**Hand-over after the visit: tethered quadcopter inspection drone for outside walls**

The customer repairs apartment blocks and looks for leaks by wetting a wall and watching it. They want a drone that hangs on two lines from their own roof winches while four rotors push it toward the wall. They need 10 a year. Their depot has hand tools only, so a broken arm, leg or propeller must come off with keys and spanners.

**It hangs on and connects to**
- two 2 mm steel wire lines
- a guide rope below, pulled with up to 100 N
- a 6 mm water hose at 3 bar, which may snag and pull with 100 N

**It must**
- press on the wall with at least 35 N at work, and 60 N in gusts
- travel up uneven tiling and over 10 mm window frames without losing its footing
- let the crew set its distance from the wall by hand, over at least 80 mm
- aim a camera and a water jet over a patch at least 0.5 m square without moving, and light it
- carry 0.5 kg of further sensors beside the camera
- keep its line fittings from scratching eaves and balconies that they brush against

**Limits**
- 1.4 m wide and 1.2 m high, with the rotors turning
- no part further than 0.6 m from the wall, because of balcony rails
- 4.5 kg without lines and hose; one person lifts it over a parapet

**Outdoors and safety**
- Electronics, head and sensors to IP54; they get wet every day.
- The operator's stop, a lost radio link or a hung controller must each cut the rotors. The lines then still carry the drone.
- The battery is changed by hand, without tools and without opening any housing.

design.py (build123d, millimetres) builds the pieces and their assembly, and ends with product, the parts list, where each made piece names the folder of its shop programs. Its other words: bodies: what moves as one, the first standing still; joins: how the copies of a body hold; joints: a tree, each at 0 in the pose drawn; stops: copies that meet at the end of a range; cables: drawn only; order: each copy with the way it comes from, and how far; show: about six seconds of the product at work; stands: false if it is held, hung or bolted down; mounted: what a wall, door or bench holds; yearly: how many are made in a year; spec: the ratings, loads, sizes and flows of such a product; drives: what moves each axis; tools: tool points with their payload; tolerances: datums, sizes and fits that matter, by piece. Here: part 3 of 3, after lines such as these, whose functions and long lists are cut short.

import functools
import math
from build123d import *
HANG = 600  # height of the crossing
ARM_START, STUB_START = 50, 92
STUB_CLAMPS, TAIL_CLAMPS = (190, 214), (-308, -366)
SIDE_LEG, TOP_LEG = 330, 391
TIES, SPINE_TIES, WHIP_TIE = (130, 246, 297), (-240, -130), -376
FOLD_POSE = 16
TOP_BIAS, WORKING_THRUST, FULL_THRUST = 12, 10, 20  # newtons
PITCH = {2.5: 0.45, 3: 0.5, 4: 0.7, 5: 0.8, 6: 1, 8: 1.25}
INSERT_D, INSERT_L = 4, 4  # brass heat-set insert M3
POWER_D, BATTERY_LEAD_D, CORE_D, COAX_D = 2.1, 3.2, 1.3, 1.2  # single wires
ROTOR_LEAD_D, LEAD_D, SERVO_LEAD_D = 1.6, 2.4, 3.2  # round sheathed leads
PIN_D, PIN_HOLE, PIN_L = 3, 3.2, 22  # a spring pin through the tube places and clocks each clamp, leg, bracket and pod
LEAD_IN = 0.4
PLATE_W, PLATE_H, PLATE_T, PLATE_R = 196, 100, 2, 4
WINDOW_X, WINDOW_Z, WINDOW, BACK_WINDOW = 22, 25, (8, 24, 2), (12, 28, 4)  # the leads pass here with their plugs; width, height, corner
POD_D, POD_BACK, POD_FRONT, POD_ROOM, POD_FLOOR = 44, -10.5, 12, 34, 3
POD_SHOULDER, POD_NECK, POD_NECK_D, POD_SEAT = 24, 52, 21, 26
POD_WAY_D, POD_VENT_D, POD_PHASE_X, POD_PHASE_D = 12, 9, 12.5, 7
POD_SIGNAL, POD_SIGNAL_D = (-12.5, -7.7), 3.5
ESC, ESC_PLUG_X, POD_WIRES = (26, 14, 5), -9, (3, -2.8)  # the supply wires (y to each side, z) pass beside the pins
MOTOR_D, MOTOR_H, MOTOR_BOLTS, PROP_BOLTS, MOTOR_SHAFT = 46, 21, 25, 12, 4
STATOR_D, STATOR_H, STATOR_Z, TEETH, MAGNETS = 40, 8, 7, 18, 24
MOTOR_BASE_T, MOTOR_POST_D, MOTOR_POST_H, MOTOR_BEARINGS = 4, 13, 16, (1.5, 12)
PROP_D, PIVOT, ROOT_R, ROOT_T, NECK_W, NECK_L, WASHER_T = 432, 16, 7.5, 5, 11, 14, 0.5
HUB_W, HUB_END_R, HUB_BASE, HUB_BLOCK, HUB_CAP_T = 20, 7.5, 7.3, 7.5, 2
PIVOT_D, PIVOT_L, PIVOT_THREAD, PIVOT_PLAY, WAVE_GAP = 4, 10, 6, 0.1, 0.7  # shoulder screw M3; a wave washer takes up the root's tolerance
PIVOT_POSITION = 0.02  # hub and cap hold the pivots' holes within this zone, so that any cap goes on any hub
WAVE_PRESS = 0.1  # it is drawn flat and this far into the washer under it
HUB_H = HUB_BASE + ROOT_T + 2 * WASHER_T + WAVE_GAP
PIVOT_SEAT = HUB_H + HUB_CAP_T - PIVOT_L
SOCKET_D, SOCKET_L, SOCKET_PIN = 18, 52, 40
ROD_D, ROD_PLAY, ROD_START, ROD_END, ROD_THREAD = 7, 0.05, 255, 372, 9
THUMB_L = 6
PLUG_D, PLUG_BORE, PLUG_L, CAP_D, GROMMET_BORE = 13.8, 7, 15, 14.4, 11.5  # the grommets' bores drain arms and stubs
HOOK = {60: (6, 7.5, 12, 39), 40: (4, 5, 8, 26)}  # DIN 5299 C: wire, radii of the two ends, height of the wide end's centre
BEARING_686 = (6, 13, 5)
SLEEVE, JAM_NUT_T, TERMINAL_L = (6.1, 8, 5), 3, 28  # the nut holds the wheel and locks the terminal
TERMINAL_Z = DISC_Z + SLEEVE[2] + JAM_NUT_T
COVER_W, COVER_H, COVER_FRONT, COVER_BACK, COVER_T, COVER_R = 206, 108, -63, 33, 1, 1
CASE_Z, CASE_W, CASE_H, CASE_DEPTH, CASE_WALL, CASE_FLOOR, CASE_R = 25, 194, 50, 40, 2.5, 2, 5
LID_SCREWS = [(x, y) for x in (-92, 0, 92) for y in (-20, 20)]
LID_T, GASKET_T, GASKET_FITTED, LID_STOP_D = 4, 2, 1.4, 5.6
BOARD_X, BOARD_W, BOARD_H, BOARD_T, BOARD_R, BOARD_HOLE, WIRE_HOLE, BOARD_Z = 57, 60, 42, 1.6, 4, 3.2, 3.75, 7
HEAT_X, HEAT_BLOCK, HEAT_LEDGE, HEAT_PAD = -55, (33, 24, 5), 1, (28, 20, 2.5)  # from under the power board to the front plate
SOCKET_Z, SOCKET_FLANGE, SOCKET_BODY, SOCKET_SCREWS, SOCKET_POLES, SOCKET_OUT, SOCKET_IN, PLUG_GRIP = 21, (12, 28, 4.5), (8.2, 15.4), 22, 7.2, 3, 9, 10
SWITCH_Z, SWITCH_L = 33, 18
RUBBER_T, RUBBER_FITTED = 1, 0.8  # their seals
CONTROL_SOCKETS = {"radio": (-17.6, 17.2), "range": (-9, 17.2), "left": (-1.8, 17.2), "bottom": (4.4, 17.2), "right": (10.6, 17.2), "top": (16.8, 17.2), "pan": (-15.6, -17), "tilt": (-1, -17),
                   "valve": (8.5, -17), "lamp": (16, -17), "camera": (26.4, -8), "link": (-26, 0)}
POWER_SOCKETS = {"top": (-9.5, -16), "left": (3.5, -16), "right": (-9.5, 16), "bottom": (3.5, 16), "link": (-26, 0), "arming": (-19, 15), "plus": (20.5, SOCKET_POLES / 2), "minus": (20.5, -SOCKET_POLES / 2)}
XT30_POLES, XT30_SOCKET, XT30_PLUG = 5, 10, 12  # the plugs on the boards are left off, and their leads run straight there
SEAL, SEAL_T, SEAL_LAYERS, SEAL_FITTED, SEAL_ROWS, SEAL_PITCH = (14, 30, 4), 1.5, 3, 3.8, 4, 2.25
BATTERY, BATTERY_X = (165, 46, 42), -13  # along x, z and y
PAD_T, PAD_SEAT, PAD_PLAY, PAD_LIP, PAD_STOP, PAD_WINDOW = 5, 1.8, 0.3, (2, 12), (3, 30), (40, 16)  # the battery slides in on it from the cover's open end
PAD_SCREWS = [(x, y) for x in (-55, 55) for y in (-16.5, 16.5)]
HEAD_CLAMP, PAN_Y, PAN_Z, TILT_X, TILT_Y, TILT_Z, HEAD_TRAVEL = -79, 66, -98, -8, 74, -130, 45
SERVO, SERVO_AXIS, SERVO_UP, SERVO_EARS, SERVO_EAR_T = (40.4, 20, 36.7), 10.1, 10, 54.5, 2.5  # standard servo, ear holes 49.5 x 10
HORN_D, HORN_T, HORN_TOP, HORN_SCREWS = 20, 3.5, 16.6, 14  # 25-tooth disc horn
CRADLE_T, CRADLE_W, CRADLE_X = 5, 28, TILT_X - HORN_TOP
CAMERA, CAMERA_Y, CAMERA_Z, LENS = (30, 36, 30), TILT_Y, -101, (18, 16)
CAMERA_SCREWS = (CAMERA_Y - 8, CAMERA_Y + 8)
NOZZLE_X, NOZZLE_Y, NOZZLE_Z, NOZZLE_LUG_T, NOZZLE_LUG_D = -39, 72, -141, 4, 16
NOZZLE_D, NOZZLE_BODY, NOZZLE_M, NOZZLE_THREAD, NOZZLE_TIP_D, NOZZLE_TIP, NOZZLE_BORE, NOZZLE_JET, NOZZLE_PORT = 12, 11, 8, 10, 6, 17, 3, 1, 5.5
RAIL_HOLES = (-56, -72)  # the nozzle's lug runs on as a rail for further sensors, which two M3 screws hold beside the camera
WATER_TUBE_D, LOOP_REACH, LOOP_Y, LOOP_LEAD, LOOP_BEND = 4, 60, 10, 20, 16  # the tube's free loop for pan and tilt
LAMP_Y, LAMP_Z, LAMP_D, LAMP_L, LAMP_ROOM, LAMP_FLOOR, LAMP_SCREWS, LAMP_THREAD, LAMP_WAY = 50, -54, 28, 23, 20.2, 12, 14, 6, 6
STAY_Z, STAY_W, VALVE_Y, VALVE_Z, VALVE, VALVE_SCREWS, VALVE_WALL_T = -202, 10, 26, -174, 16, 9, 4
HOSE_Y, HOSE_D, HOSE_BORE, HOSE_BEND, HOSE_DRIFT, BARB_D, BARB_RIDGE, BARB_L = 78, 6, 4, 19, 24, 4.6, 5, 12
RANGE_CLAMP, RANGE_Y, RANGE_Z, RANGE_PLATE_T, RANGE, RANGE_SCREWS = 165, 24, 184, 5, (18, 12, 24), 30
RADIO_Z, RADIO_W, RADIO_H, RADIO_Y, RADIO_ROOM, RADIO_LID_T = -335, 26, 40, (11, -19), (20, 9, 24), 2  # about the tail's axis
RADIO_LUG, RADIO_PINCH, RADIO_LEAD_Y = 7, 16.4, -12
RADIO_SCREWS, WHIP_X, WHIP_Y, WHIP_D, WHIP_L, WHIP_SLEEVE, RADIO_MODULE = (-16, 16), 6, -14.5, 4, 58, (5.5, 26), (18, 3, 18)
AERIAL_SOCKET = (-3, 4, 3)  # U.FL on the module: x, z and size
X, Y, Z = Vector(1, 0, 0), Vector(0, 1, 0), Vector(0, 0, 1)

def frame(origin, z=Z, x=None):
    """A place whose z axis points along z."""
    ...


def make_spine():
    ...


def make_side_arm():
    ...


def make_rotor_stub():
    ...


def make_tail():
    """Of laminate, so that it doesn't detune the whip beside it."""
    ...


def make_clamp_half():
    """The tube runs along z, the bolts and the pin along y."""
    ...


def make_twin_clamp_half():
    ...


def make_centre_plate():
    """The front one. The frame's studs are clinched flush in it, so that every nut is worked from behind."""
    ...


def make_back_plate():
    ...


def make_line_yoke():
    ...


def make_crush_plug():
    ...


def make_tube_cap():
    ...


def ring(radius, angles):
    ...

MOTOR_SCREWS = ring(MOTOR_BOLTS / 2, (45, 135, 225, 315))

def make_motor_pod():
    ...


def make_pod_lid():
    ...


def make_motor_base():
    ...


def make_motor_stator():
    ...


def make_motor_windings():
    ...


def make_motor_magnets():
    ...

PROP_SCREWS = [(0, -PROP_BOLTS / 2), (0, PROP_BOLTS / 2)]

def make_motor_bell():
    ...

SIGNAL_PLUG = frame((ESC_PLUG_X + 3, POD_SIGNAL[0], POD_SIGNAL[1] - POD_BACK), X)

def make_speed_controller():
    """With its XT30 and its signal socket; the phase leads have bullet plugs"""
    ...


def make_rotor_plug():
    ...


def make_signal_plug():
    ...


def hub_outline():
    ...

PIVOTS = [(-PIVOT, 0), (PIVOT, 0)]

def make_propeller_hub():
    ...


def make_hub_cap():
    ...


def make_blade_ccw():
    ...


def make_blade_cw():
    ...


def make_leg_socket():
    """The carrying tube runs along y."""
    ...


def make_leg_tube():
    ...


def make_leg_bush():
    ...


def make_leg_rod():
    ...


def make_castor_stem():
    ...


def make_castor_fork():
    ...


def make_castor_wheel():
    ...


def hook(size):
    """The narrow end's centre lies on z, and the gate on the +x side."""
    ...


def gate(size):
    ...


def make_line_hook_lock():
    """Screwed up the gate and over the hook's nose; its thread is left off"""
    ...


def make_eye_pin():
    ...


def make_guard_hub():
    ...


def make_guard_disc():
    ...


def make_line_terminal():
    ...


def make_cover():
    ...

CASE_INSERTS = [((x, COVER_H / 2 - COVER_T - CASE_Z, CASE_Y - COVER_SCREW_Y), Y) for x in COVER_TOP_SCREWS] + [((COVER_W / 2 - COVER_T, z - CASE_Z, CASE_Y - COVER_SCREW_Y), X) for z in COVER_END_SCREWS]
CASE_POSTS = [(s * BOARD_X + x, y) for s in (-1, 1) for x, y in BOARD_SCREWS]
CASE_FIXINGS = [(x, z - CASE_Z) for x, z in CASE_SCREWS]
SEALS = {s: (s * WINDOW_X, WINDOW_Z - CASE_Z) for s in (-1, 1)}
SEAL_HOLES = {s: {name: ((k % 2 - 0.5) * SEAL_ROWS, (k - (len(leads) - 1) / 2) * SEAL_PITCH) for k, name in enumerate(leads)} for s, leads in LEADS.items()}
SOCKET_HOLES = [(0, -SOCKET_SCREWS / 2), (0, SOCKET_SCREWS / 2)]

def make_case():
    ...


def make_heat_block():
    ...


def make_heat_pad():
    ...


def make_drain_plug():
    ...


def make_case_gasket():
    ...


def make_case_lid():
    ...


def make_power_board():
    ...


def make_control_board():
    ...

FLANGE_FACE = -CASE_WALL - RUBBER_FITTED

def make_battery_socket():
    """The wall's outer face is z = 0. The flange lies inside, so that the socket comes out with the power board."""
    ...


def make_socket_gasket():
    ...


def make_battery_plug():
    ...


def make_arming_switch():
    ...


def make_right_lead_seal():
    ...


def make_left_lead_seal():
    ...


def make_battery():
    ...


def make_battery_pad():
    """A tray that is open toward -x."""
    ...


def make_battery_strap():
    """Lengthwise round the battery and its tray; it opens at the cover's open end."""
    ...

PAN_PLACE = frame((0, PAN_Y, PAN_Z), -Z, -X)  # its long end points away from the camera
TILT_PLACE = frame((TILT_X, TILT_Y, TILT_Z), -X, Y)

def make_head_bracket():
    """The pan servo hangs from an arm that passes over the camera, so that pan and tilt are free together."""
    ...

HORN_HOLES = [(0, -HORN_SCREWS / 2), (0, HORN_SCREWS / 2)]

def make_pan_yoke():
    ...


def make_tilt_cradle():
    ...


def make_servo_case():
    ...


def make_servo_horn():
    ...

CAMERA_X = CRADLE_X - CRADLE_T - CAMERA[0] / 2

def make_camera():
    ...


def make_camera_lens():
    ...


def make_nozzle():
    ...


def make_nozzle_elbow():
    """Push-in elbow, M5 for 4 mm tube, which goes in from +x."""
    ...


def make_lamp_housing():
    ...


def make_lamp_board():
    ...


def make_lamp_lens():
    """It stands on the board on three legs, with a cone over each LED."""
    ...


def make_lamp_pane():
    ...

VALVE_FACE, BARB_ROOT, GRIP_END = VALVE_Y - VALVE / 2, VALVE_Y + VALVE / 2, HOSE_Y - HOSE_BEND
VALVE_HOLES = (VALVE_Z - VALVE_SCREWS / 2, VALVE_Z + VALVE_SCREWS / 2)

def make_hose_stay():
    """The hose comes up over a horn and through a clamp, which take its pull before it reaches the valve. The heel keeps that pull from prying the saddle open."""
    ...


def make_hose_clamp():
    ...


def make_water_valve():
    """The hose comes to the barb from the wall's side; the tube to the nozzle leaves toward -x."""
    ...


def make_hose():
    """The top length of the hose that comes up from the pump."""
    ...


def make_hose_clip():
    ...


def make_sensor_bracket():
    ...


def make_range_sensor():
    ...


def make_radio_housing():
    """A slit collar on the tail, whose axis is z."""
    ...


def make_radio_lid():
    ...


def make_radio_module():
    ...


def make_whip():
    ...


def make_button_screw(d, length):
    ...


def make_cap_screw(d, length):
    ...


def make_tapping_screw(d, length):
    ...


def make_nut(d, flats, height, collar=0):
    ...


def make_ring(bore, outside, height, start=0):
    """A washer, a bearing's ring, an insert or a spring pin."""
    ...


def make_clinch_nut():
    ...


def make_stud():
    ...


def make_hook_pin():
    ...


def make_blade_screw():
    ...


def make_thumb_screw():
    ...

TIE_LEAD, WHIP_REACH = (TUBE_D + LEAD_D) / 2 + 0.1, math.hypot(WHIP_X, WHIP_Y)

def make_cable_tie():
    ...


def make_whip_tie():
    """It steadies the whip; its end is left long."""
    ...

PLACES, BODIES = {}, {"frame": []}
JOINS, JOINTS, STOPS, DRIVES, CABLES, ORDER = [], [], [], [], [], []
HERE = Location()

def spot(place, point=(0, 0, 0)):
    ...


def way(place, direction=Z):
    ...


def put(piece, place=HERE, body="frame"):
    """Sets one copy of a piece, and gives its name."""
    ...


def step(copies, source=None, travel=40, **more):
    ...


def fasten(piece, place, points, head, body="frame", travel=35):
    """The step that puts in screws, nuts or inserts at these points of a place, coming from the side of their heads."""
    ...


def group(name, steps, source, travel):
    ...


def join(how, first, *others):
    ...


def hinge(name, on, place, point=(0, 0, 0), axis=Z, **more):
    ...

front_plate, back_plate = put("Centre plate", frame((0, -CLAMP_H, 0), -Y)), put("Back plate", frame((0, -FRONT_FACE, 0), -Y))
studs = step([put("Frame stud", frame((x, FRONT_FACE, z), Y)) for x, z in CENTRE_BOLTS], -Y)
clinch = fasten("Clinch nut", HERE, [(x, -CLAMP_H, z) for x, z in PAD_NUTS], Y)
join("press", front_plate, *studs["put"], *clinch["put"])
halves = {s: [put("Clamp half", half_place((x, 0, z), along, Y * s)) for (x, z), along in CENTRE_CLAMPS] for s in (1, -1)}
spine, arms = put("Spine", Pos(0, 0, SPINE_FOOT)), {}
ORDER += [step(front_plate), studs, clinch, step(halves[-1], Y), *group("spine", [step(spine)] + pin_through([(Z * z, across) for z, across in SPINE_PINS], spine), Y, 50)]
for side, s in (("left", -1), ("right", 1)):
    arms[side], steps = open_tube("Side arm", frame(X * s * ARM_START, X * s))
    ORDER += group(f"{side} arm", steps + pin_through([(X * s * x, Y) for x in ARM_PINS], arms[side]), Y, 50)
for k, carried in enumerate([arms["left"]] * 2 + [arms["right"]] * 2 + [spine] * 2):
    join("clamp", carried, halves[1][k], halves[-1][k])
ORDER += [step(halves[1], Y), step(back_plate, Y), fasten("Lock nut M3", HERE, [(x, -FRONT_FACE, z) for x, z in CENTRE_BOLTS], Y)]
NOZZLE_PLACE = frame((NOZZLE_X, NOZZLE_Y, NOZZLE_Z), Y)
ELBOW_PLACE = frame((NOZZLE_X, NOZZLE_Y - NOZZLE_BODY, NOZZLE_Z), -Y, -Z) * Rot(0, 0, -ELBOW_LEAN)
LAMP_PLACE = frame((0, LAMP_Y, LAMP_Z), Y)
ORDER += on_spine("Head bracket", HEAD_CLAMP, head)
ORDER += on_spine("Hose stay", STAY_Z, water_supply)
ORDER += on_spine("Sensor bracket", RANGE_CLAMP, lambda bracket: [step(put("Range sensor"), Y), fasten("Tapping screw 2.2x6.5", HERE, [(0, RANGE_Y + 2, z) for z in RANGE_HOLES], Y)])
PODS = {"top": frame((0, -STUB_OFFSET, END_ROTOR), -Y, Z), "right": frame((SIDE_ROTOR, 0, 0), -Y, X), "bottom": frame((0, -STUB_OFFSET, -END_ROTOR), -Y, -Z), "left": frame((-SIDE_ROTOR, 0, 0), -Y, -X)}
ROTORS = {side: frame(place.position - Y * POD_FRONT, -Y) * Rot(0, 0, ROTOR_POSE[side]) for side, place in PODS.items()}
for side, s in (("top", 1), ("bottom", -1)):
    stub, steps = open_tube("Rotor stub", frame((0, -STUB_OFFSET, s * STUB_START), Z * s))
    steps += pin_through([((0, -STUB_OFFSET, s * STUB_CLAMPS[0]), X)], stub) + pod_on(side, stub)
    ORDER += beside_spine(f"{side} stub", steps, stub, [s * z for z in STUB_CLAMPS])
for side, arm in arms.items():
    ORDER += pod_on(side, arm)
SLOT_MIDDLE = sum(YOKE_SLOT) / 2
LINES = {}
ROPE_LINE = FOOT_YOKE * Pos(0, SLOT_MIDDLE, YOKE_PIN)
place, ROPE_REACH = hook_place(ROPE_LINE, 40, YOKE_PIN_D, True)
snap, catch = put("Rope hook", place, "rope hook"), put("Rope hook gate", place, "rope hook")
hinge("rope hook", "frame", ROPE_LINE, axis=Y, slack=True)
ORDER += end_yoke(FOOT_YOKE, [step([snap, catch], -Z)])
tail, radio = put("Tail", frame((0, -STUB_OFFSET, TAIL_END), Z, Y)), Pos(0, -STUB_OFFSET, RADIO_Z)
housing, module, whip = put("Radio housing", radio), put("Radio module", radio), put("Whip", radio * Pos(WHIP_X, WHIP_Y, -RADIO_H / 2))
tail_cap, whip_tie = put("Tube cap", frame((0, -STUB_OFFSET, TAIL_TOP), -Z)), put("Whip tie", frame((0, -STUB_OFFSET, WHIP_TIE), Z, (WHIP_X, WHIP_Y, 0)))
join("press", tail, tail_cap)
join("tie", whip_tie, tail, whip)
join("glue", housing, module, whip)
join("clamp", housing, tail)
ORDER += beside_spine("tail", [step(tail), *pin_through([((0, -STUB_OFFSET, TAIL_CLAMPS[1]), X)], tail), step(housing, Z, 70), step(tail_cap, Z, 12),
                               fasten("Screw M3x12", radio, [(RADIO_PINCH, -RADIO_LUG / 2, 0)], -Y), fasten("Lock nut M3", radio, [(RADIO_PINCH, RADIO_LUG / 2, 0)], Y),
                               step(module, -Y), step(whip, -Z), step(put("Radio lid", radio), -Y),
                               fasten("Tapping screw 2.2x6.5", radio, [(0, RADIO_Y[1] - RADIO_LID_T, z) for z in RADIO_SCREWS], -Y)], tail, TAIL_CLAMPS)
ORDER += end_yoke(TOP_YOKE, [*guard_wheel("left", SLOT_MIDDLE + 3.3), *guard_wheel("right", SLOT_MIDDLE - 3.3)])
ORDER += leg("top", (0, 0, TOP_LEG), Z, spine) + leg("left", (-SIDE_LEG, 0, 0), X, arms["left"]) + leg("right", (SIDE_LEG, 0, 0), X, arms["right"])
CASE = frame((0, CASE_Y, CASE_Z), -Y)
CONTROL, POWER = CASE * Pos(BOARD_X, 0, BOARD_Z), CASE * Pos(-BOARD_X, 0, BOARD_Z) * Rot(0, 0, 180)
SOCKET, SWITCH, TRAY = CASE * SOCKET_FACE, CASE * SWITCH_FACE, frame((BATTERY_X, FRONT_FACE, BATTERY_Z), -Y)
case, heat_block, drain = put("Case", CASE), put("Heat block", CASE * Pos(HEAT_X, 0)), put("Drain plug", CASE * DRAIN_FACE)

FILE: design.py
inserts = [fasten("Insert M3", CASE, [(x, y, CASE_DEPTH) for x, y in LID_SCREWS] + [(x, y, BOARD_Z) for x, y in CASE_POSTS], Z), fasten("Insert M3", CASE, [(x, y, 0) for x, y in CASE_FIXINGS], -Z),
           *(fasten("Insert M3", CASE, [at], out) for at, out in CASE_INSERTS)]
switch, socket, plug = put("Arming switch", SWITCH), put("Battery socket", SOCKET), put("Battery plug", SOCKET)
join("press", case, *(name for fitted in inserts for name in fitted["put"]))  # knurled and melted in
join("press", case, drain)
join("glue", case, heat_block)  # bedded in sealant, with heat paste toward the plate
join("press", socket, plug)  # the main isolator: held by its sprung contacts and pulled by hand
seals = [step([put(piece, CASE * Pos(*SEALS[s], SEAL_FITTED / 2 + (SEAL_LAYERS / 2 - k - 1) * SEAL_T)) for s, piece in ((-1, "Left lead seal"), (1, "Right lead seal"))], Y, 10) for k in range(SEAL_LAYERS)]
ORDER += [*group("case", [step(case), *inserts, step(heat_block, Y, 10), step(drain, -Z, 10), *seals], -Y, 30), fasten("Screw M3x6", CASE, [(x, y, -PLATE_T) for x, y in CASE_FIXINGS], -Z, travel=45),
          step(put("Heat pad", CASE * Pos(HEAT_X, 0, (HEAT_BLOCK[2] + BOARD_Z) / 2)), -Y), step([put("Control board", CONTROL), put("Power board", POWER)], -Y),
          fasten("Screw M3x6", CASE, [(x, y, BOARD_Z + BOARD_T) for x, y in CASE_POSTS], Z),
          {"group": "socket", "steps": [step(socket), step(put("Socket gasket", SOCKET * Pos(0, 0, FLANGE_FACE + RUBBER_FITTED / 2)), -X, 10)]}, step("@socket", path=[list(X * 8), list(-Y * 40)]),
          fasten("Screw M2.5x6", SOCKET, [(x, y, 0) for x, y in SOCKET_HOLES], Z, travel=10),
          step(switch, X, 20), fasten("Sealing washer", SWITCH, [(0, 0, (RUBBER_FITTED - RUBBER_T) / 2)], Z), fasten("Switch nut", SWITCH, [(0, 0, RUBBER_FITTED)], Z),
          step(put("Case gasket", CASE * Pos(0, 0, CASE_DEPTH + (GASKET_FITTED - GASKET_T) / 2)), -Y), step(put("Case lid", CASE * Pos(0, 0, CASE_DEPTH + GASKET_FITTED)), -Y),
          fasten("Screw M3x10", CASE, [(x, y, CASE_DEPTH + GASKET_FITTED + LID_T) for x, y in LID_SCREWS], Z)]
pad, battery, strap = put("Battery pad", TRAY), put("Battery", TRAY * Pos(0, 0, PAD_T)), put("Battery strap", TRAY)
join("tie", strap, pad, battery)  # closed by hook and loop
TIE_SIDES = {-1: (-Z, -Z, Y), 1: (-Z, -Z, -Z)}  # where the lead lies under each tie
ties = {s: [put("Cable tie", frame(X * s * x, X, lead)) for x, lead in zip(TIES, TIE_SIDES[s])] for s in (-1, 1)}
ties[0] = [put("Cable tie", frame(Z * z, Z, -X)) for z in SPINE_TIES]
join("tie", spine, *ties[0])
join("tie", arms["left"], *ties[-1])
join("tie", arms["right"], *ties[1])
ORDER += [step(pad, -Y), fasten("Screw M3x6", TRAY, [(x, y, PAD_SEAT) for x, y in PAD_SCREWS], Z), step([*ties[-1], *ties[0], *ties[1], whip_tie], in_place="tied"), step(put("Cover"), -Y, 110),
          *(fasten("Screw M3x5", CASE, [Vector(at) + out * COVER_T], out) for at, out in CASE_INSERTS)]
ORDER += [step(battery, -X, 180), step(strap, in_place="threaded"), step(plug, -X, 12)]  # by hand, with the cover on

# ---- Propellers: top and bottom turn clockwise, seen from the front
FLANK = hub_outline().edges().sort_by(Axis.Y)[-1].find_intersection_points(Axis((HUB_BLOCK, 0, 0), Y))[0].Y
FOLD = math.degrees(math.atan2(FLANK, HUB_BLOCK - PIVOT) - math.asin(NECK_W / 2 / math.hypot(FLANK, HUB_BLOCK - PIVOT)))  # until the neck meets the hub's block
for side, rotor in ROTORS.items():
    place, body = rotor * Pos(0, 0, MOTOR_H), f"{side} rotor"
    hub, blades = put("Propeller hub", place, body), []
    washers = [fasten("Blade washer", place, [(x, y, z) for x, y in PIVOTS], Z, body) for z in (HUB_BASE, HUB_BASE + WASHER_T + ROOT_T)]
    springs = fasten("Wave washer", place, [(x, y, HUB_H - WAVE_GAP) for x, y in PIVOTS], Z, body)
    for k, (x, y) in enumerate(PIVOTS):
        name, pose = f"{side} blade {k + 1}", FOLD_POSE if (side, k) == ("bottom", 1) else 0
        blades.append(put("Blade CW" if side in ("top", "bottom") else "Blade CCW", place * Pos(x, y, HUB_BASE + WASHER_T + ROOT_T / 2) * Rot(0, 0, 180 * (x < 0) + pose), name))
        hinge(name, body, place, (x, y, HUB_BASE), range=[round(-FOLD - pose, 1), round(FOLD - pose, 1)], holds_by=[washers[1]["put"][k], blades[k]])
        STOPS += [{"joint": name, "at": limit, "between": [blades[k], hub]} for limit in JOINTS[-1]["range"]]
    steps = [step(hub), washers[0], step(blades, -Y), washers[1], springs, step(put("Hub cap", place * Pos(0, 0, HUB_H), body), -Y), fasten("Blade screw", place, [(x, y, PIVOT_SEAT) for x, y in PIVOTS], Z, body)]
    ORDER += [*group(f"{side} propeller", steps, -Y, 30), fasten("Screw M3x20", place, [(x, y, HUB_H + HUB_CAP_T) for x, y in PROP_SCREWS], Z, body)]


# ================================================================ Cables, hose and lines
def cable(d, finish, *corners, bend=None):
    """A run through these corners, each rounded to the bend's radius; a corner is a point, or a body and a point."""
    bodies = [c[0] if isinstance(c[0], str) else "frame" for c in map(tuple, corners)]
    points = [Vector(c[1] if isinstance(c[0], str) else c) for c in map(tuple, corners)]
    runs = [(b - a).normalized() for a, b in zip(points, points[1:])]
    cuts = [0, *((bend or 3.3 * d) * math.tan(math.radians(a.get_angle(b)) / 2) for a, b in zip(runs, runs[1:])), 0]
    through = []
    for k, run in enumerate(runs):
        room = (points[k + 1] - points[k]).length
        fit = min(1, room / max(cuts[k] + cuts[k + 1], 1e-6))
        ends = [(bodies[k], points[k] + run * cuts[k] * fit), (bodies[k + 1], points[k + 1] - run * cuts[k + 1] * fit)]
        for body, point in ends if room - cuts[k] - cuts[k + 1] > 0.5 else [ends[k == len(runs) - 1]]:
            if not through or spot(HERE, point) != through[-1][1]:
                through.append([body, spot(HERE, point), way(HERE, run)])
    CABLES.append({"d": d, "finish": finish, "through": through})


def at(place, *point):
    return (place * Location(Vector(*point))).position


SEATS = {name: (SEALS[s][0] + x, WINDOW_Z + z) for s, holes in SEAL_HOLES.items() for name, (x, z) in holes.items()}
BLACK, RED, WHITE = "black rubber", "red plastic", "white plastic"


def into_case(name, y, end, rise):
    """From behind the front plate through a seal, over the boards and down into a plug."""
    x, z = SEATS[name]
    return [(x, y, z), (x, end.Y - rise, z), end - Y * rise, end]


def to_control(name, y, plug=6):
    return into_case(name, y, at(CONTROL, *CONTROL_SOCKETS[name], BOARD_T + plug), 13)


for side, place in PODS.items():
    s = 1 if side in ("top", "right") else -1
    if side in ("left", "right"):
        lead = [(s * (SIDE_LEG + 22), 7.8, -s * 17.5), (s * (SIDE_LEG - 14), 7.8, -s * 17.5)] + [(s * (TIES[2] + 11), 10, 5)] * (s < 0)
        for x, under in zip(TIES[::-1], TIE_SIDES[s][::-1]):
            lead += [X * s * (x + 4) + under * TIE_LEAD, X * s * (x - 4) + under * TIE_LEAD]
            lead += [(s * (x - 24), 9, -8)] if under == Y else [(s * (x - 70), 0, -16)] if (s, x) == (-1, TIES[1]) else []
        lead += [(112, 0, -17.5)] if s > 0 else [(-118, 2, -13), (-118, 16, -44), (-102, 16, -44), (-102, 0, -17.5)]  # its spare length hangs at the cover's open end
        lead += [(s * 44, 0, -17.5), *to_control(side, 6)]
    else:
        lead = [(s * 14, -19, s * (STUB_CLAMPS[1] + 4)), (s * 13, -19, s * 72), (s * 12, 2, s * 53), (s * 25, 6, s * 42), *to_control(side, 6)]
    cable(ROTOR_LEAD_D, BLACK, at(place * Pos(0, 0, POD_BACK) * SIGNAL_PLUG, 0, 0, 0), at(place, -POD_NECK - 2, *POD_SIGNAL), *lead)
    for pole, hand, finish in (("plus", 1, RED), ("minus", -1, BLACK)):
        start, (x, y) = at(place, ESC_PLUG_X, hand * POD_WIRES[0], POD_WIRES[1]), POWER_SOCKETS[side]
        mouth = [(s * (ARM_START - 10), start.Y, start.Z)] if side in ("left", "right") else [(start.X, start.Y, s * (STUB_START - 16)), (s * 19 + start.X / 2.5, -1, s * 39)]
        end = at(POWER, x + hand * math.copysign(XT30_POLES / 2, y), y, BOARD_T + XT30_SOCKET)
        cable(POWER_D, finish, start, *mouth, *into_case(f"{side} {pole}", hand * 1.2, end, XT30_PLUG + 8.2 + hand * 1.1))
    for (x, y), finish in zip(ring(1.65, (0, 120, 240)), (RED, BLACK, "yellow plastic")):
        cable(2.8, finish, at(place, POD_PHASE_X + x, y, POD_BACK + ESC[2]), at(place, POD_PHASE_X + x, y, POD_FRONT + STATOR_Z - 2))

BEHIND = COVER_BACK + 4
servo_lead = (SERVO_AXIS, 0, SERVO_UP - SERVO[2] + 4)
pan, tilt = at(PAN_PLACE, *servo_lead), at(TILT_PLACE, *servo_lead)
cable(SERVO_LEAD_D, BLACK, pan, pan - X * 11, (pan.X - 11, BEHIND, pan.Z), (pan.X - 11, BEHIND, -20), *to_control("pan", BEHIND - 8, 10))
cable(SERVO_LEAD_D, BLACK, ("pan", tilt), ("pan", tilt + Y * 12), ("pan", (40, tilt.Y + 12, tilt.Z + 4)), (44, 48, -116), (24, BEHIND, -78), (24, BEHIND, -20), *to_control("tilt", BEHIND - 8, 10))
camera = Vector(CAMERA_X, CAMERA_Y - CAMERA[1] / 2, CAMERA_Z)
cable(LEAD_D, BLACK, ("tilt", camera), ("tilt", camera - Y * 18), (-54, 18, -118), (-54, 14, -92), (-36, 24, -72), (-62, BEHIND, -64), (-62, BEHIND, -30), *to_control("camera", BEHIND - 8))
cable(LEAD_D, "blue plastic", at(LAMP_PLACE, 0, 0, LAMP_FLOOR), (0, BEHIND - 3, LAMP_Z), (4, BEHIND, -20), *to_control("lamp", BEHIND - 4))
cable(LEAD_D, BLACK, (32, VALVE_Y, VALVE_Z), (46, VALVE_Y, VALVE_Z), (38, 12, -156), (18, 4, -138), (36, 8, -122), (36, 8, -92), (30, BEHIND, -70), (30, BEHIND, -20), *to_control("valve", BEHIND - 12))
cable(LEAD_D, WHITE, (-6, RANGE_Y + 8, RANGE_Z - RANGE[2] / 2), (-6, RANGE_Y + 8, 120), (-8, 26, 60), *to_control("range", 26))
lead = at(radio, -RADIO_MODULE[0] / 2, RADIO_LEAD_Y, 0)
low, high = ([(-TIE_LEAD, 0, z - 6), (-TIE_LEAD, 0, z + 6)] for z in SPINE_TIES)
cable(LEAD_D, BLACK, lead, lead - X * 13, (-20, 4, RADIO_Z + 12), (-13, 8, -280), *low, (-18, 4, -216), (-18, 4, -180), *high, (-TIE_LEAD, 0, -104), (-18, 2, -88), (-18, 6, -70), (-12, 27, -58), (-12, 27, -10),
      *to_control("radio", 27))
x, z, size = AERIAL_SOCKET
cable(COAX_D, "grey plastic", *(at(radio, *p) for p in ((WHIP_X, WHIP_Y, -RADIO_ROOM[2] / 2), (WHIP_X, WHIP_Y, z), (x + size / 2, WHIP_Y, z))))  # the whip's coaxial lead to the module
link = [at(place, *sockets["link"], BOARD_T + 10) for place, sockets in ((CONTROL, CONTROL_SOCKETS), (POWER, POWER_SOCKETS))]
cable(3.6, WHITE, link[0], link[0] - Y * 13, link[1] - Y * 13, link[1])
for s in (-1, 1):
    lug, arming = at(SWITCH, s * 1.25, 0, -SWITCH_L), at(POWER, *POWER_SOCKETS["arming"], BOARD_T + 10) + Z * s * 1.25
    cable(CORE_D, RED, lug, (arming.X, lug.Y + s, lug.Z), (arming.X, lug.Y + s, arming.Z), arming)
for pole, s, finish in (("plus", -1, RED), ("minus", 1, BLACK)):
    pad_end = at(POWER, *POWER_SOCKETS[pole], BOARD_T)
    pin, plug_end = (Vector(at(SOCKET, 0, 0, z).X, at(SOCKET, 0, 0, z).Y, pad_end.Z) for z in (-SOCKET_IN, SOCKET_OUT + PLUG_GRIP))
    loop, pack = plug_end.X - 14 - s * 3, at(TRAY, -BATTERY[0] / 2, 16.5 - s * 3, PAD_T + BATTERY[2] / 2)
    cable(BATTERY_LEAD_D, finish, pin, (pad_end.X, pin.Y, pin.Z), pad_end)
    cable(BATTERY_LEAD_D, BLACK, plug_end, (loop, plug_end.Y, plug_end.Z), (loop, pack.Y, pack.Z), pack)
elbow, outlet = at(ELBOW_PLACE, 16, 0, 11.5), Vector(-VALVE, VALVE_Y, VALVE_Z)
knee = elbow + Vector(way(ELBOW_PLACE, X)) * LOOP_REACH
cable(WATER_TUBE_D, "dark grey plastic", ("tilt", elbow), knee, (knee.X, LOOP_Y, knee.Z), outlet - X * LOOP_LEAD, outlet, bend=LOOP_BEND)  # water tube of soft polyurethane
for side, end in (("left", (-246, 40, 543)), ("right", (250, 24, 690))):
    start = at(LINES[side], 0, 0, TERMINAL_Z + TERMINAL_L)
    cable(2, "stainless steel", (f"{side} hook", start), (f"{side} hook", start + Vector(way(LINES[side])) * 8), (f"{side} hook", end))
rope = at(ROPE_LINE, 0, 0, ROPE_REACH + HOOK[40][1] + HOOK[40][0] / 2)
cable(5, "dark grey fabric", ("rope hook", rope), ("rope hook", (-50, SLOT_MIDDLE, 4 - HANG)))

if __name__ == "__main__":
    def copies(piece, shape):
        return [place * shape for place in PLACES[piece]]

    assembly = Compound(children=[
        *copies("Spine", make_spine()),  # Spine
        *copies("Side arm", make_side_arm()),  # Side arm
        *copies("Rotor stub", make_rotor_stub()),  # Rotor stub
        *copies("Tail", make_tail()),  # Tail
        *copies("Centre plate", make_centre_plate()),  # Centre plate
        *copies("Back plate", make_back_plate()),  # Back plate
        *copies("Frame stud", make_stud()),  # Frame stud
        *copies("Locating pin", make_ring(1.8, PIN_D, PIN_L, -PIN_L / 2)),  # Locating pin

        *copies("Clamp half", make_clamp_half()),  # Clamp half
        *copies("Twin clamp half", make_twin_clamp_half()),  # Twin clamp half
        *copies("Line yoke", make_line_yoke()),  # Line yoke
        *copies("Crush plug", make_crush_plug()),  # Crush plug
        *copies("Tube cap", make_tube_cap()),  # Tube cap
        *copies("Tube grommet", make_ring(GROMMET_BORE, CAP_D, 6)),  # Tube grommet
        *copies("Lead sleeve", make_ring(ROTOR_LEAD_D, POD_SIGNAL_D + 0.2, 12)),  # Lead sleeve
        *copies("Motor pod", make_motor_pod()),  # Motor pod
        *copies("Pod lid", make_pod_lid()),  # Pod lid
        *copies("Motor base", make_motor_base()),  # Motor base
        *copies("Motor stator", make_motor_stator()),  # Motor stator
        *copies("Motor windings", make_motor_windings()),  # Motor windings
        *copies("Motor bearing", make_ring(4, 9, 4)),  # Motor bearing
        *copies("Motor bell", make_motor_bell()),  # Motor bell
        *copies("Motor magnets", make_motor_magnets()),  # Motor magnets
        *copies("Speed controller", make_speed_controller()),  # Speed controller
        *copies("Rotor plug", make_rotor_plug()),  # Rotor plug
        *copies("Signal plug", make_signal_plug()),  # Signal plug
        *copies("Propeller hub", make_propeller_hub()),  # Propeller hub
        *copies("Hub cap", make_hub_cap()),  # Hub cap
        *copies("Blade CW", make_blade_cw()),  # Blade CW
        *copies("Blade CCW", make_blade_ccw()),  # Blade CCW
        *copies("Blade washer", make_ring(PIVOT_D + PIVOT_PLAY, 9, WASHER_T)),  # Blade washer
        *copies("Wave washer", make_ring(4.3, 9, WAVE_GAP + WAVE_PRESS, -WAVE_PRESS)),  # Wave washer
        *copies("Blade screw", make_blade_screw()),  # Blade screw
        *copies("Leg socket", make_leg_socket()),  # Leg socket
        *copies("Leg tube", make_leg_tube()),  # Leg tube
        *copies("Leg bush", make_leg_bush()),  # Leg bush
        *copies("Leg rod", make_leg_rod()),  # Leg rod
        *copies("Castor stem", make_castor_stem()),  # Castor stem
        *copies("Castor fork", make_castor_fork()),  # Castor fork
        *copies("Castor wheel", make_castor_wheel()),  # Castor wheel
        *copies("Thumb screw", make_thumb_screw()),  # Thumb screw
        *copies("Spring pin", make_ring(1.8, PIN_D, SOCKET_D, -SOCKET_D / 2)),  # Spring pin
        *copies("Stop washer", make_ring(4.3, 9, 0.8)),  # Stop washer
        *copies("Line hook", hook(60)),  # Line hook
        *copies("Line hook gate", gate(60)),  # Line hook gate
        *copies("Line hook lock", make_line_hook_lock()),  # Line hook lock
        *copies("Rope hook", hook(40)),  # Rope hook
        *copies("Rope hook gate", gate(40)),  # Rope hook gate
        *copies("Hook pin", make_hook_pin()),  # Hook pin
        *copies("Eye pin", make_eye_pin()),  # Eye pin
        *copies("Guard hub", make_guard_hub()),  # Guard hub
        *copies("Guard disc", make_guard_disc()),  # Guard disc
        *copies("Bearing inner ring", make_ring(BEARING_686[0], 8.2, BEARING_686[2])),  # Bearing inner ring
        *copies("Bearing outer ring", make_ring(8.4, *BEARING_686[1:])),  # Bearing outer ring
        *copies("Distance sleeve", make_ring(*SLEEVE)),  # Distance sleeve
        *copies("Jam nut", make_nut(6, 10, JAM_NUT_T)),  # Jam nut
        *copies("Line terminal", make_line_terminal()),  # Line terminal
        *copies("Cover", make_cover()),  # Cover
        *copies("Case", make_case()),  # Case
        *copies("Case gasket", make_case_gasket()),  # Case gasket
        *copies("Case lid", make_case_lid()),  # Case lid
        *copies("Heat block", make_heat_block()),  # Heat block
        *copies("Heat pad", make_heat_pad()),  # Heat pad
        *copies("Drain plug", make_drain_plug()),  # Drain plug
        *copies("Power board", make_power_board()),  # Power board
        *copies("Control board", make_control_board()),  # Control board
        *copies("Battery socket", make_battery_socket()),  # Battery socket
        *copies("Socket gasket", make_socket_gasket()),  # Socket gasket
        *copies("Battery plug", make_battery_plug()),  # Battery plug
        *copies("Arming switch", make_arming_switch()),  # Arming switch
        *copies("Switch nut", make_nut(6, 8, 2)),  # Switch nut
        *copies("Right lead seal", make_right_lead_seal()),  # Right lead seal
        *copies("Left lead seal", make_left_lead_seal()),  # Left lead seal
        *copies("Sealing washer", make_ring(6, 9, RUBBER_T)),  # Sealing washer
        *copies("Battery", make_battery()),  # Battery
        *copies("Battery pad", make_battery_pad()),  # Battery pad
        *copies("Battery strap", make_battery_strap()),  # Battery strap
        *copies("Head bracket", make_head_bracket()),  # Head bracket
        *copies("Pan yoke", make_pan_yoke()),  # Pan yoke
        *copies("Tilt cradle", make_tilt_cradle()),  # Tilt cradle
        *copies("Hose stay", make_hose_stay()),  # Hose stay
        *copies("Sensor bracket", make_sensor_bracket()),  # Sensor bracket
        *copies("Servo case", make_servo_case()),  # Servo case
        *copies("Servo horn", make_servo_horn()),  # Servo horn
        *copies("Camera", make_camera()),  # Camera
        *copies("Camera lens", make_camera_lens()),  # Camera lens
        *copies("Nozzle", make_nozzle()),  # Nozzle
        *copies("Nozzle nut", make_nut(8, 13, 4)),  # Nozzle nut
        *copies("Nozzle elbow", make_nozzle_elbow()),  # Nozzle elbow
        *copies("Water valve", make_water_valve()),  # Water valve
        *copies("Hose", make_hose()),  # Hose
        *copies("Hose clip", make_hose_clip()),  # Hose clip
        *copies("Hose clamp", make_hose_clamp()),  # Hose clamp
        *copies("Lamp housing", make_lamp_housing()),  # Lamp housing
        *copies("Lamp board", make_lamp_board()),  # Lamp board
        *copies("Lamp lens", make_lamp_lens()),  # Lamp lens
        *copies("Lamp grommet", make_ring(LEAD_D, LAMP_WAY + 0.4, LAMP_FLOOR - 1)),  # Lamp grommet
        *copies("Lamp pane", make_lamp_pane()),  # Lamp pane
        *copies("Range sensor", make_range_sensor()),  # Range sensor
        *copies("Radio housing", make_radio_housing()),  # Radio housing
        *copies("Radio lid", make_radio_lid()),  # Radio lid
        *copies("Radio module", make_radio_module()),  # Radio module
        *copies("Whip", make_whip()),  # Whip
        *copies("Cable tie", make_cable_tie()),  # Cable tie
        *copies("Whip tie", make_whip_tie()),  # Whip tie
        *copies("Screw M2.5x6", make_button_screw(2.5, 6)),  # Screw M2.5x6
        *copies("Screw M2.5x8", make_button_screw(2.5, 8)),  # Screw M2.5x8
        *copies("Screw M3x5", make_button_screw(3, 5)),  # Screw M3x5
        *copies("Screw M3x6", make_button_screw(3, 6)),  # Screw M3x6
        *copies("Screw M3x8", make_button_screw(3, 8)),  # Screw M3x8
        *copies("Screw M3x10", make_button_screw(3, 10)),  # Screw M3x10
        *copies("Screw M3x12", make_button_screw(3, 12)),  # Screw M3x12
        *copies("Screw M3x20", make_button_screw(3, 20)),  # Screw M3x20
        *copies("Screw M3x25", make_button_screw(3, 25)),  # Screw M3x25
        *copies("Screw M3x28", make_button_screw(3, 28)),  # Screw M3x28
        *copies("Screw M4x8", make_button_screw(4, 8)),  # Screw M4x8
        *copies("Screw M4x28", make_button_screw(4, 28)),  # Screw M4x28
        *copies("Cap screw M3x10", make_cap_screw(3, 10)),  # Cap screw M3x10
        *copies("Tapping screw 2.2x6.5", make_tapping_screw(2.2, 6.5)),  # Tapping screw 2.2x6.5
        *copies("Tapping screw 2.9x9.5", make_tapping_screw(2.9, 9.5)),  # Tapping screw 2.9x9.5
        *copies("Lock nut M3", make_nut(3, 5.5, 2.4, 4)),  # Lock nut M3
        *copies("Lock nut M4", make_nut(4, 7, 3.2, 5)),  # Lock nut M4
        *copies("Lock nut M5", make_nut(5, 8, 4.7, 6.2)),  # Lock nut M5
        *copies("Washer M5", make_ring(5.3, 10, 1)),  # Washer M5
        *copies("Clinch nut", make_clinch_nut()),  # Clinch nut
        *copies("Insert M3", make_ring(3, INSERT_D, INSERT_L, -INSERT_L)),  # Insert M3
    ])


def made(name, material, finish, **more):
    return {"folder": name.lower().replace(" ", "_"), "material": material, "finish": finish, **more}


def bought(name, material, finish, grams, **more):
    return {"bought": name, "material": material, "finish": finish, "grams": grams, **more}


def pivot_holes(z):
    return [{"at": [x, y + PIVOT_D / 2, z], "size": "H7", "position": PIVOT_POSITION} for x, y in PIVOTS]


def tapped(d, points, into, depth):
    return [{"male": False, "d": d, "pitch": PITCH[d], "from": list(p), "to": list(Vector(p) + into * depth)} for p in points]


ALLOY, STRONG_ALLOY, SHEET, NYLON, LAMINATE = "aluminium 6061-T6", "aluminium 7075-T6", "aluminium 5052-H32", "PA12", "phenolic laminate"
ANODISED, TUBE_GREY, BLADE_GREY, PRINT_BLACK = "black anodised", "#3c3e44 anodised", "#55575f plastic", "#303238 plastic"
MOTOR = "brushless outrunner motor 4008, 330 KV, 22.2 V 330 W, 12 A continuous, shaft 4"
SERVO_NAME = "hobby servo standard 60 g, digital, waterproof, 6 V, 2 N m, with disc horn"
CASTOR = "swivel castor 30 x 11, stem M4 x 8, polyurethane, 10 kg"
CAMERA_NAME = "Wi-Fi inspection camera, 12 V 2 W, IP67"
LINE_HOOK, ROPE_HOOK = "snap hook DIN 5299 C 60 x 6 with screw lock, stainless, 120 kg", "snap hook DIN 5299 C 40 x 4, stainless, 45 kg"
SPIN = {"top rotor": -1, "right rotor": 1, "bottom rotor": -1, "left rotor": 1}
THRUST = dict(zip(SPIN, (WORKING_THRUST + TOP_BIAS / 2, WORKING_THRUST, WORKING_THRUST - TOP_BIAS / 2, WORKING_THRUST)))
RASTER = [(-1, -1), (1, -1), (1, 0), (-1, 0), (-1, 1), (1, 1), (0, 0)]  # the head sprays its whole field from the top down


def sweep_to(turns, pan, tilt, seconds):
    rotors = {rotor: round(hand * 360 * turns * math.sqrt(THRUST[rotor] / WORKING_THRUST)) for rotor, hand in SPIN.items()}
    return {"move": {**rotors, "pan": pan * HEAD_TRAVEL, "tilt": tilt * HEAD_TRAVEL}, "seconds": seconds, "steady": True}


product = {
    "name": "Line-hung wall leak survey robot",
    "yearly": 10,
    "pieces": {
        "Spine": made("Spine", STRONG_ALLOY, TUBE_GREY),
        "Side arm": made("Side arm", STRONG_ALLOY, TUBE_GREY),
        "Rotor stub": made("Rotor stub", STRONG_ALLOY, TUBE_GREY),
        "Tail": made("Tail", LAMINATE, "#4a4c52 plastic"),
        "Centre plate": made("Centre plate", ALLOY, ANODISED),
        "Back plate": made("Back plate", ALLOY, ANODISED),
        "Frame stud": {"bought": "STUD M3x35", "finish": "stainless steel"},
        "Locating pin": bought("slotted spring pin ISO 8752 3 x 22, martensitic stainless, 6.3 kN", "stainless spring steel", "stainless steel", 0.7, flexible=True),
        "Clamp half": made("Clamp half", ALLOY, ANODISED),
        "Twin clamp half": made("Twin clamp half", ALLOY, ANODISED),
        "Line yoke": made("Line yoke", ALLOY, ANODISED),
        "Crush plug": made("Crush plug", ALLOY, "aluminium"),
        "Tube cap": bought("rubber end plug for 16 x 1 tube", "rubber EPDM", BLACK, 0.9),
        "Tube grommet": bought("split rubber edge bush for 16 x 1 tube, open bore 11.5", "rubber EPDM", BLACK, 0.4),
        "Lead sleeve": bought("split rubber sleeve 1.6 x 3.7 x 12", "rubber EPDM", BLACK, 0.1),
        "Motor pod": made("Motor pod", ALLOY, ANODISED),
        "Pod lid": made("Pod lid", SHEET, ANODISED),
        "Motor base": bought(MOTOR, "aluminium 7075", ANODISED, 14, threads=tapped(3, [(x, y, 0) for x, y in MOTOR_SCREWS], Z, MOTOR_BASE_T)),
        "Motor stator": bought(MOTOR, "electrical steel", "steel", 27),
        "Motor windings": bought(MOTOR, "copper", "copper", 19),
        "Motor bearing": bought(MOTOR, "stainless steel", "stainless steel", 1),
        "Motor bell": bought(MOTOR, "aluminium and steel", ANODISED, 21, threads=tapped(3, [(x, y, MOTOR_H) for x, y in PROP_SCREWS], -Z, 4.5)),
        "Motor magnets": bought(MOTOR, "neodymium", "nickel", 11),
        "Speed controller": bought("brushless speed controller 35 A, 6S, 25.2 V, potted, 26 x 14 x 5, with XT30 and signal sockets", "circuit board", "black plastic", 9),
        "Rotor plug": bought("XT30 cable plug, 15 A", "nylon", "yellow plastic", 1),
        "Signal plug": bought("sealed two-pin signal plug", "nylon", "black plastic", 0.2),
        "Propeller hub": made("Propeller hub", STRONG_ALLOY, ANODISED),
        "Hub cap": made("Hub cap", SHEET, ANODISED),
        "Blade CW": bought("folding propeller blade 17 x 6, clockwise", "carbon-filled nylon", BLADE_GREY, 12),
        "Blade CCW": bought("folding propeller blade 17 x 6, anticlockwise", "carbon-filled nylon", BLADE_GREY, 12),
        "Blade washer": bought("acetal thrust washer 4.1 x 9 x 0.5", "acetal (POM)", "black plastic", 0.04),
        "Wave washer": bought("light wave spring 4.3 x 9, free height 1.3, 20 N/mm, stainless", "stainless spring steel", "stainless steel", 0.06, flexible=True),
        "Blade screw": bought("shoulder screw 4 x 10, M3 x 6, hardened stainless, with locking patch", "stainless steel 420", "stainless steel", 2.1,
                              threads=[{"male": True, "d": 3, "pitch": 0.5, "from": [0, 0, -1], "to": [0, 0, -PIVOT_THREAD]}]),
        "Leg socket": made("Leg socket", ALLOY, ANODISED),
        "Leg tube": made("Leg tube", STRONG_ALLOY, "aluminium"),
        "Leg bush": made("Leg bush", ALLOY, "grey anodised"),
        "Leg rod": made("Leg rod", STRONG_ALLOY, "dark grey anodised"),
        "Castor stem": bought(CASTOR, "stainless steel", "stainless steel", 7, threads=[{"male": True, "d": 4, "pitch": 0.7, "from": [0, 0, 0], "to": [0, 0, -8]}]),
        "Castor fork": bought(CASTOR, "stainless steel", "stainless steel", 12),
        "Castor wheel": bought(CASTOR, "polyurethane", "dark grey plastic", 8),
        "Thumb screw": bought("knurled thumb screw M3 x 6, with collar, head 12 x 7.5", "stainless steel 303", "stainless steel", 3.5, threads=[{"male": True, "d": 3, "pitch": 0.5, "from": [0, 0, 0], "to": [0, 0, -THUMB_L]}]),
        "Spring pin": bought("slotted spring pin ISO 8752 3 x 18, stainless", "stainless spring steel", "stainless steel", 0.6, flexible=True),
        "Stop washer": {"bought": "ISO7089 M4", "finish": "stainless steel"},
        "Line hook": bought(LINE_HOOK, "stainless steel 316", "stainless steel", 21.8),
        "Line hook gate": bought(LINE_HOOK, "stainless steel 316", "stainless steel", 6.2),
        "Line hook lock": bought(LINE_HOOK, "stainless steel 316", "stainless steel", 2),
        "Rope hook": bought(ROPE_HOOK, "stainless steel 316", "stainless steel", 7),
        "Rope hook gate": bought(ROPE_HOOK, "stainless steel 316", "stainless steel", 2),
        "Hook pin": bought("shoulder screw 6 x 40, M5, ISO 7379, stainless A2", "stainless steel 304", "stainless steel", 12.6, threads=[{"male": True, "d": 5, "pitch": 0.8, "from": [0, 0, -2.4], "to": [0, 0, -9.5]}]),
        "Eye pin": made("Eye pin", STRONG_ALLOY, "aluminium"),
        "Guard hub": made("Guard hub", ALLOY, "aluminium"),
        "Guard disc": made("Guard disc", "PC", "#b9d6d2 clear"),
        "Bearing inner ring": {"bought": "BEARING 686"},
        "Bearing outer ring": {"bought": "BEARING 686"},
        "Distance sleeve": bought("distance sleeve 6.1 x 8 x 5, stainless", "stainless steel 304", "stainless steel", 0.8),
        "Jam nut": {"bought": "ISO4035 M6", "finish": "stainless steel"},
        "Line terminal": bought("swage terminal for 2 mm wire rope, M6 female, 2 kN", "stainless steel 316", "stainless steel", 4, threads=tapped(6, [(0, 0, 0)], Z, 12)),
        "Cover": made("Cover", SHEET, "#f9553a paint"),
        "Case": made("Case", NYLON, "#303238 paint"),
        "Case gasket": made("Case gasket", "foam", "black foam"),
        "Case lid": made("Case lid", NYLON, "#303238 paint"),
        "Heat block": made("Heat block", SHEET, "aluminium"),
        "Heat pad": bought("silicone thermal gap pad 28 x 20 x 2.5, 3 W/mK, insulating", "silicone", "grey rubber", 4),
        "Drain plug": bought("push-in breather and drain plug for a 4 mm hole, IP66", "rubber EPDM", BLACK, 0.2),
        "Power board": made("Power board", "FR4", "green"),
        "Control board": made("Control board", "FR4", "green"),
        "Battery socket": bought("XT60 panel socket, 60 A, rear-mounting", "nylon", "black plastic", 6, threads=tapped(2.5, [(x, y, FLANGE_FACE) for x, y in SOCKET_HOLES], -Z, SOCKET_FLANGE[2] - 1)),
        "Socket gasket": bought("flange gasket for an XT60 panel socket, 1 thick", "silicone", BLACK, 0.2),
        "Battery plug": bought("XT60 cable plug, 60 A", "nylon", "black plastic", 4),
        "Arming switch": bought("sealed miniature toggle switch, 28 V 3 A, M6 x 0.75 bush", "nylon and brass", "nickel", 4, threads=[{"male": True, "d": 6, "pitch": 0.75, "from": [0, 0, -CASE_WALL], "to": [0, 0, 5]}]),
        "Switch nut": bought("panel nut M6 x 0.75, 8 across flats", "brass", "nickel", 0.4, threads=[{"male": False, "d": 6, "pitch": 0.75, "from": [0, 0, 0], "to": [0, 0, 2]}]),
        "Right lead seal": made("Right lead seal", "silicone", BLACK),
        "Left lead seal": made("Left lead seal", "silicone", BLACK),
        "Sealing washer": bought("rubber sealing washer 6 x 9 x 1", "rubber EPDM", BLACK, 0.1),
        "Battery": bought("lithium polymer battery 6S, 22.2 V, 5 Ah, 30 C, splash-proof, with protection board, thermistor and pull tab", "lithium polymer", "#39465c plastic", 760),
        "Battery pad": made("Battery pad", NYLON, PRINT_BLACK),
        "Battery strap": bought("hook-and-loop strap 20 x 500", "fabric", "black fabric", 8, flexible=True),
        "Head bracket": made("Head bracket", NYLON, PRINT_BLACK),
        "Pan yoke": made("Pan yoke", NYLON, PRINT_BLACK),
        "Tilt cradle": made("Tilt cradle", NYLON, PRINT_BLACK),
        "Hose stay": made("Hose stay", NYLON, PRINT_BLACK),
        "Sensor bracket": made("Sensor bracket", NYLON, PRINT_BLACK),
        "Servo case": bought(SERVO_NAME, "aluminium and nylon", "#a8304c plastic", 58),
        "Servo horn": bought(SERVO_NAME, "aluminium", "aluminium", 4, threads=tapped(3, [(x, y, HORN_TOP) for x, y in HORN_HOLES], -Z, HORN_T)),
        "Camera": bought(CAMERA_NAME, "aluminium", ANODISED, 42, threads=tapped(3, [(CRADLE_X - CRADLE_T, y, CAMERA_Z) for y in CAMERA_SCREWS], -X, 6)),
        "Camera lens": bought(CAMERA_NAME, "aluminium and glass", "grey anodised", 8),
        "Nozzle": made("Nozzle", "brass C360", "brass"),
        "Nozzle nut": {"bought": "ISO4035 M8", "finish": "stainless steel"},
        "Nozzle elbow": bought("compact all-brass push-in water elbow M5, 4 mm tube, 10 bar", "brass", "brass", 7, threads=[{"male": True, "d": 5, "pitch": 0.8, "from": [0, 0, 0], "to": [0, 0, -4]}]),
        "Water valve": bought("miniature solenoid water valve 2/2, closed at rest, 6 V 2 W, 4 bar, hose barbs", "PPS and stainless steel", "grey plastic", 28, threads=tapped(3, [(0, VALVE_FACE, z) for z in VALVE_HOLES], Y, 6)),
        "Hose": bought("polyurethane water hose 6 x 4, 10 bar", "TPU", "#7d78a0 plastic", 8, flexible=True),
        "Hose clip": bought("ear clip for 6 mm hose", "stainless steel 304", "stainless steel", 0.5),
        "Hose clamp": made("Hose clamp", NYLON, PRINT_BLACK),
        "Lamp housing": made("Lamp housing", ALLOY, "#2f6fe0 anodised"),
        "Lamp board": made("Lamp board", "FR4", "white"),
        "Lamp lens": bought("triple LED lens 20 mm, 45 degree flood", "PC", "clear", 1.2),
        "Lamp grommet": bought("rubber grommet, plug type, 11 long, for a 6 mm hole and a 2.4 mm lead", "rubber EPDM", BLACK, 0.3),
        "Lamp pane": made("Lamp pane", "PC", "clear"),
        "Range sensor": bought("time-of-flight range sensor 0.1 to 8 m, 3.3 V 0.35 W, I2C, IP65", "plastic", "black plastic", 6),
        "Radio housing": made("Radio housing", NYLON, "white plastic"),
        "Radio lid": made("Radio lid", NYLON, "white plastic"),
        "Radio module": bought("920 MHz radio module, 3.3 V 0.2 W, serial, with U.FL socket and failsafe output, potted", "circuit board", "tin", 3),
        "Whip": bought("whip aerial 920 MHz, with coaxial lead and U.FL plug", "wire in plastic", "dark grey plastic", 3),
        "Cable tie": bought("cable tie 3.6 x 140, nylon, 180 N", "nylon", "black plastic", 0.4, flexible=True),
        "Whip tie": bought("cable tie 3.6 x 140, natural nylon, 180 N", "nylon", "white plastic", 0.4, flexible=True),
        # screws and nuts are A2 stainless; those in tapped holes and inserts have a nylon locking patch
        "Screw M2.5x6": {"bought": "ISO7380 M2.5x6", "finish": "stainless steel"},
        "Screw M2.5x8": {"bought": "ISO7380 M2.5x8", "finish": "stainless steel"},
        "Screw M3x5": {"bought": "ISO7380 M3x5", "finish": "stainless steel"},
        "Screw M3x6": {"bought": "ISO7380 M3x6", "finish": "stainless steel"},
        "Screw M3x8": {"bought": "ISO7380 M3x8", "finish": "stainless steel"},
        "Screw M3x10": {"bought": "ISO7380 M3x10", "finish": "stainless steel"},
        "Screw M3x12": {"bought": "ISO7380 M3x12", "finish": "stainless steel"},
        "Screw M3x20": {"bought": "ISO7380 M3x20", "finish": "stainless steel"},
        "Screw M3x25": {"bought": "ISO7380 M3x25", "finish": "stainless steel"},
        "Screw M3x28": {"bought": "ISO7380 M3x28", "finish": "stainless steel"},
        "Screw M4x8": {"bought": "ISO7380 M4x8", "finish": "stainless steel"},
        "Screw M4x28": {"bought": "ISO7380 M4x28", "finish": "stainless steel"},
        "Cap screw M3x10": {"bought": "ISO4762 M3x10", "finish": "stainless steel"},
        "Tapping screw 2.2x6.5": {"bought": "TAPPING 2.2x6.5", "finish": "stainless steel"},
        "Tapping screw 2.9x9.5": {"bought": "TAPPING 2.9x9.5", "finish": "stainless steel"},
        "Lock nut M3": {"bought": "ISO10511 M3", "finish": "stainless steel"},
        "Lock nut M4": {"bought": "ISO10511 M4", "finish": "stainless steel"},
        "Lock nut M5": {"bought": "ISO7040 M5", "finish": "stainless steel"},
        "Washer M5": {"bought": "ISO7089 M5", "finish": "stainless steel"},
        "Clinch nut": {"bought": "CLINCH M3"},
        "Insert M3": {"bought": "INSERT M3x4"},
    },
    "tolerances": {"Propeller hub": {"general": "ISO 2768-mK", "datums": [[HUB_BLOCK, 0, 0], [0, 0, HUB_BASE], [-PIVOT, PIVOT_D / 2, HUB_BASE - LEAD_IN]], "features": pivot_holes(HUB_BASE - LEAD_IN)},
                   "Hub cap": {"general": "ISO 2768-mK", "datums": [[0, 0, 0], *([x, y, HUB_CAP_T / 2] for x, y in PIVOTS)], "features": pivot_holes(HUB_CAP_T / 2)}},
    "bodies": BODIES,
    "joins": JOINS,
    "joints": JOINTS,
    "stops": STOPS,
    "drives": DRIVES,
    "tools": [{"on": "Tilt cradle-1", "at": spot(HERE, (sum(RAIL_HOLES) / 2, NOZZLE_Y + NOZZLE_LUG_T, NOZZLE_Z)), "payload_kg": 0.5}],
    # Supply
    #   22.2 V, 60 A: battery -> XT60 at the cover's open end, which is the main isolator -> power board (thin-walled 3.3 mm2 leads)
    #     -> four XT30 outlets, each behind a 20 A fuse and a transistor switch; the board's 10 W at full thrust go through pad and block into the frame's plates
    #   22.2 V, 3 A, switched: a fuse and a fifth switch on the power board -> link cable -> two converters on the control board, 6 V and 4 A each: pan; tilt and valve
    #   22.2 V, 1 A, not switched: a fuse on the power board -> link cable -> a converter for 12 V, 2 A (camera, lamp) and one for 3.3 V, 2 A (controller, sensors, radio)
    # Loads and inputs
    #   four motors, 15 A peak each: three phase leads from the speed controller in the pod; its supply, two single 1 mm2 wires, runs inside the tube, its signal lead outside; both plug in at each end
    #   pan and tilt servos, 6 V, 0.3 A at work and 2.6 A at stall: a lead each, on 3 A plugs; their potentiometers are their encoders; no brakes
    #   water valve 0.33 A and lamp 0.3 A (switched by transistors), camera 0.17 A, range sensor 0.11 A and radio 0.06 A: a fuse, a lead and a socket of its own kind for each
    #   stop: the five switches, and with them rotors, servos and valve, conduct only through the arming switch, a transistor that the radio's failsafe output holds on, and one that the controller holds on;
    #     the operator's stop button or a lost link opens the first transistor without the controller, and a watchdog chip resets a hung controller, which opens the second
    "cables": CABLES,
    "order": ORDER,
    "show": [sweep_to(1, 0, 0, 0.6), {"light": True, "seconds": 0.2}, *(sweep_to(2.5 + 1.5 * k, pan, tilt, 0.8) for k, (pan, tilt) in enumerate(RASTER))],
    "stands": False,
    "mounted": ["Line terminal-1", "Line terminal-2"],  # they hang on the lines of two roof winches, which are left out
    "spec": {"grams": 3410, "volts": 22.2,
             "ip": 54,  # of case, head and sensors; the motors are open, with varnished windings
             "loads": [*({"on": f"Propeller hub-{k}", "newtons": FULL_THRUST, "way": list(Y)} for k in (1, 2, 3, 4)),
                       {"on": "Leg rod-2", "newtons": 47, "way": list(-Z), "at": spot(HERE, (-SIDE_LEG, ROD_END, 0))},  # a side castor is hauled over a 10 mm window frame
                       {"on": "Hose stay-1", "newtons": 100, "way": list(-Z), "at": spot(HERE, (0, HOSE_Y - 8, VALVE_Z - 8))},  # the hose snags
                       {"on": "Rope hook-1", "newtons": 100}],  # the steadying rope
             # one passage, in two lengths: the 4 mm tube among the cables joins them
             "flows": [{"of": "water", "bar": 3, "in": spot(HERE, (0, HOSE_Y + HOSE_DRIFT, 2 - HANG)), "out": spot(HERE, (1 - VALVE, VALVE_Y, VALVE_Z)), "bore": 2},
                       {"of": "water", "bar": 3, "in": spot(ELBOW_PLACE, (14, 0, 11.5)), "out": spot(NOZZLE_PLACE, (0, 0, NOZZLE_TIP - 1)), "bore": NOZZLE_JET}]},
}
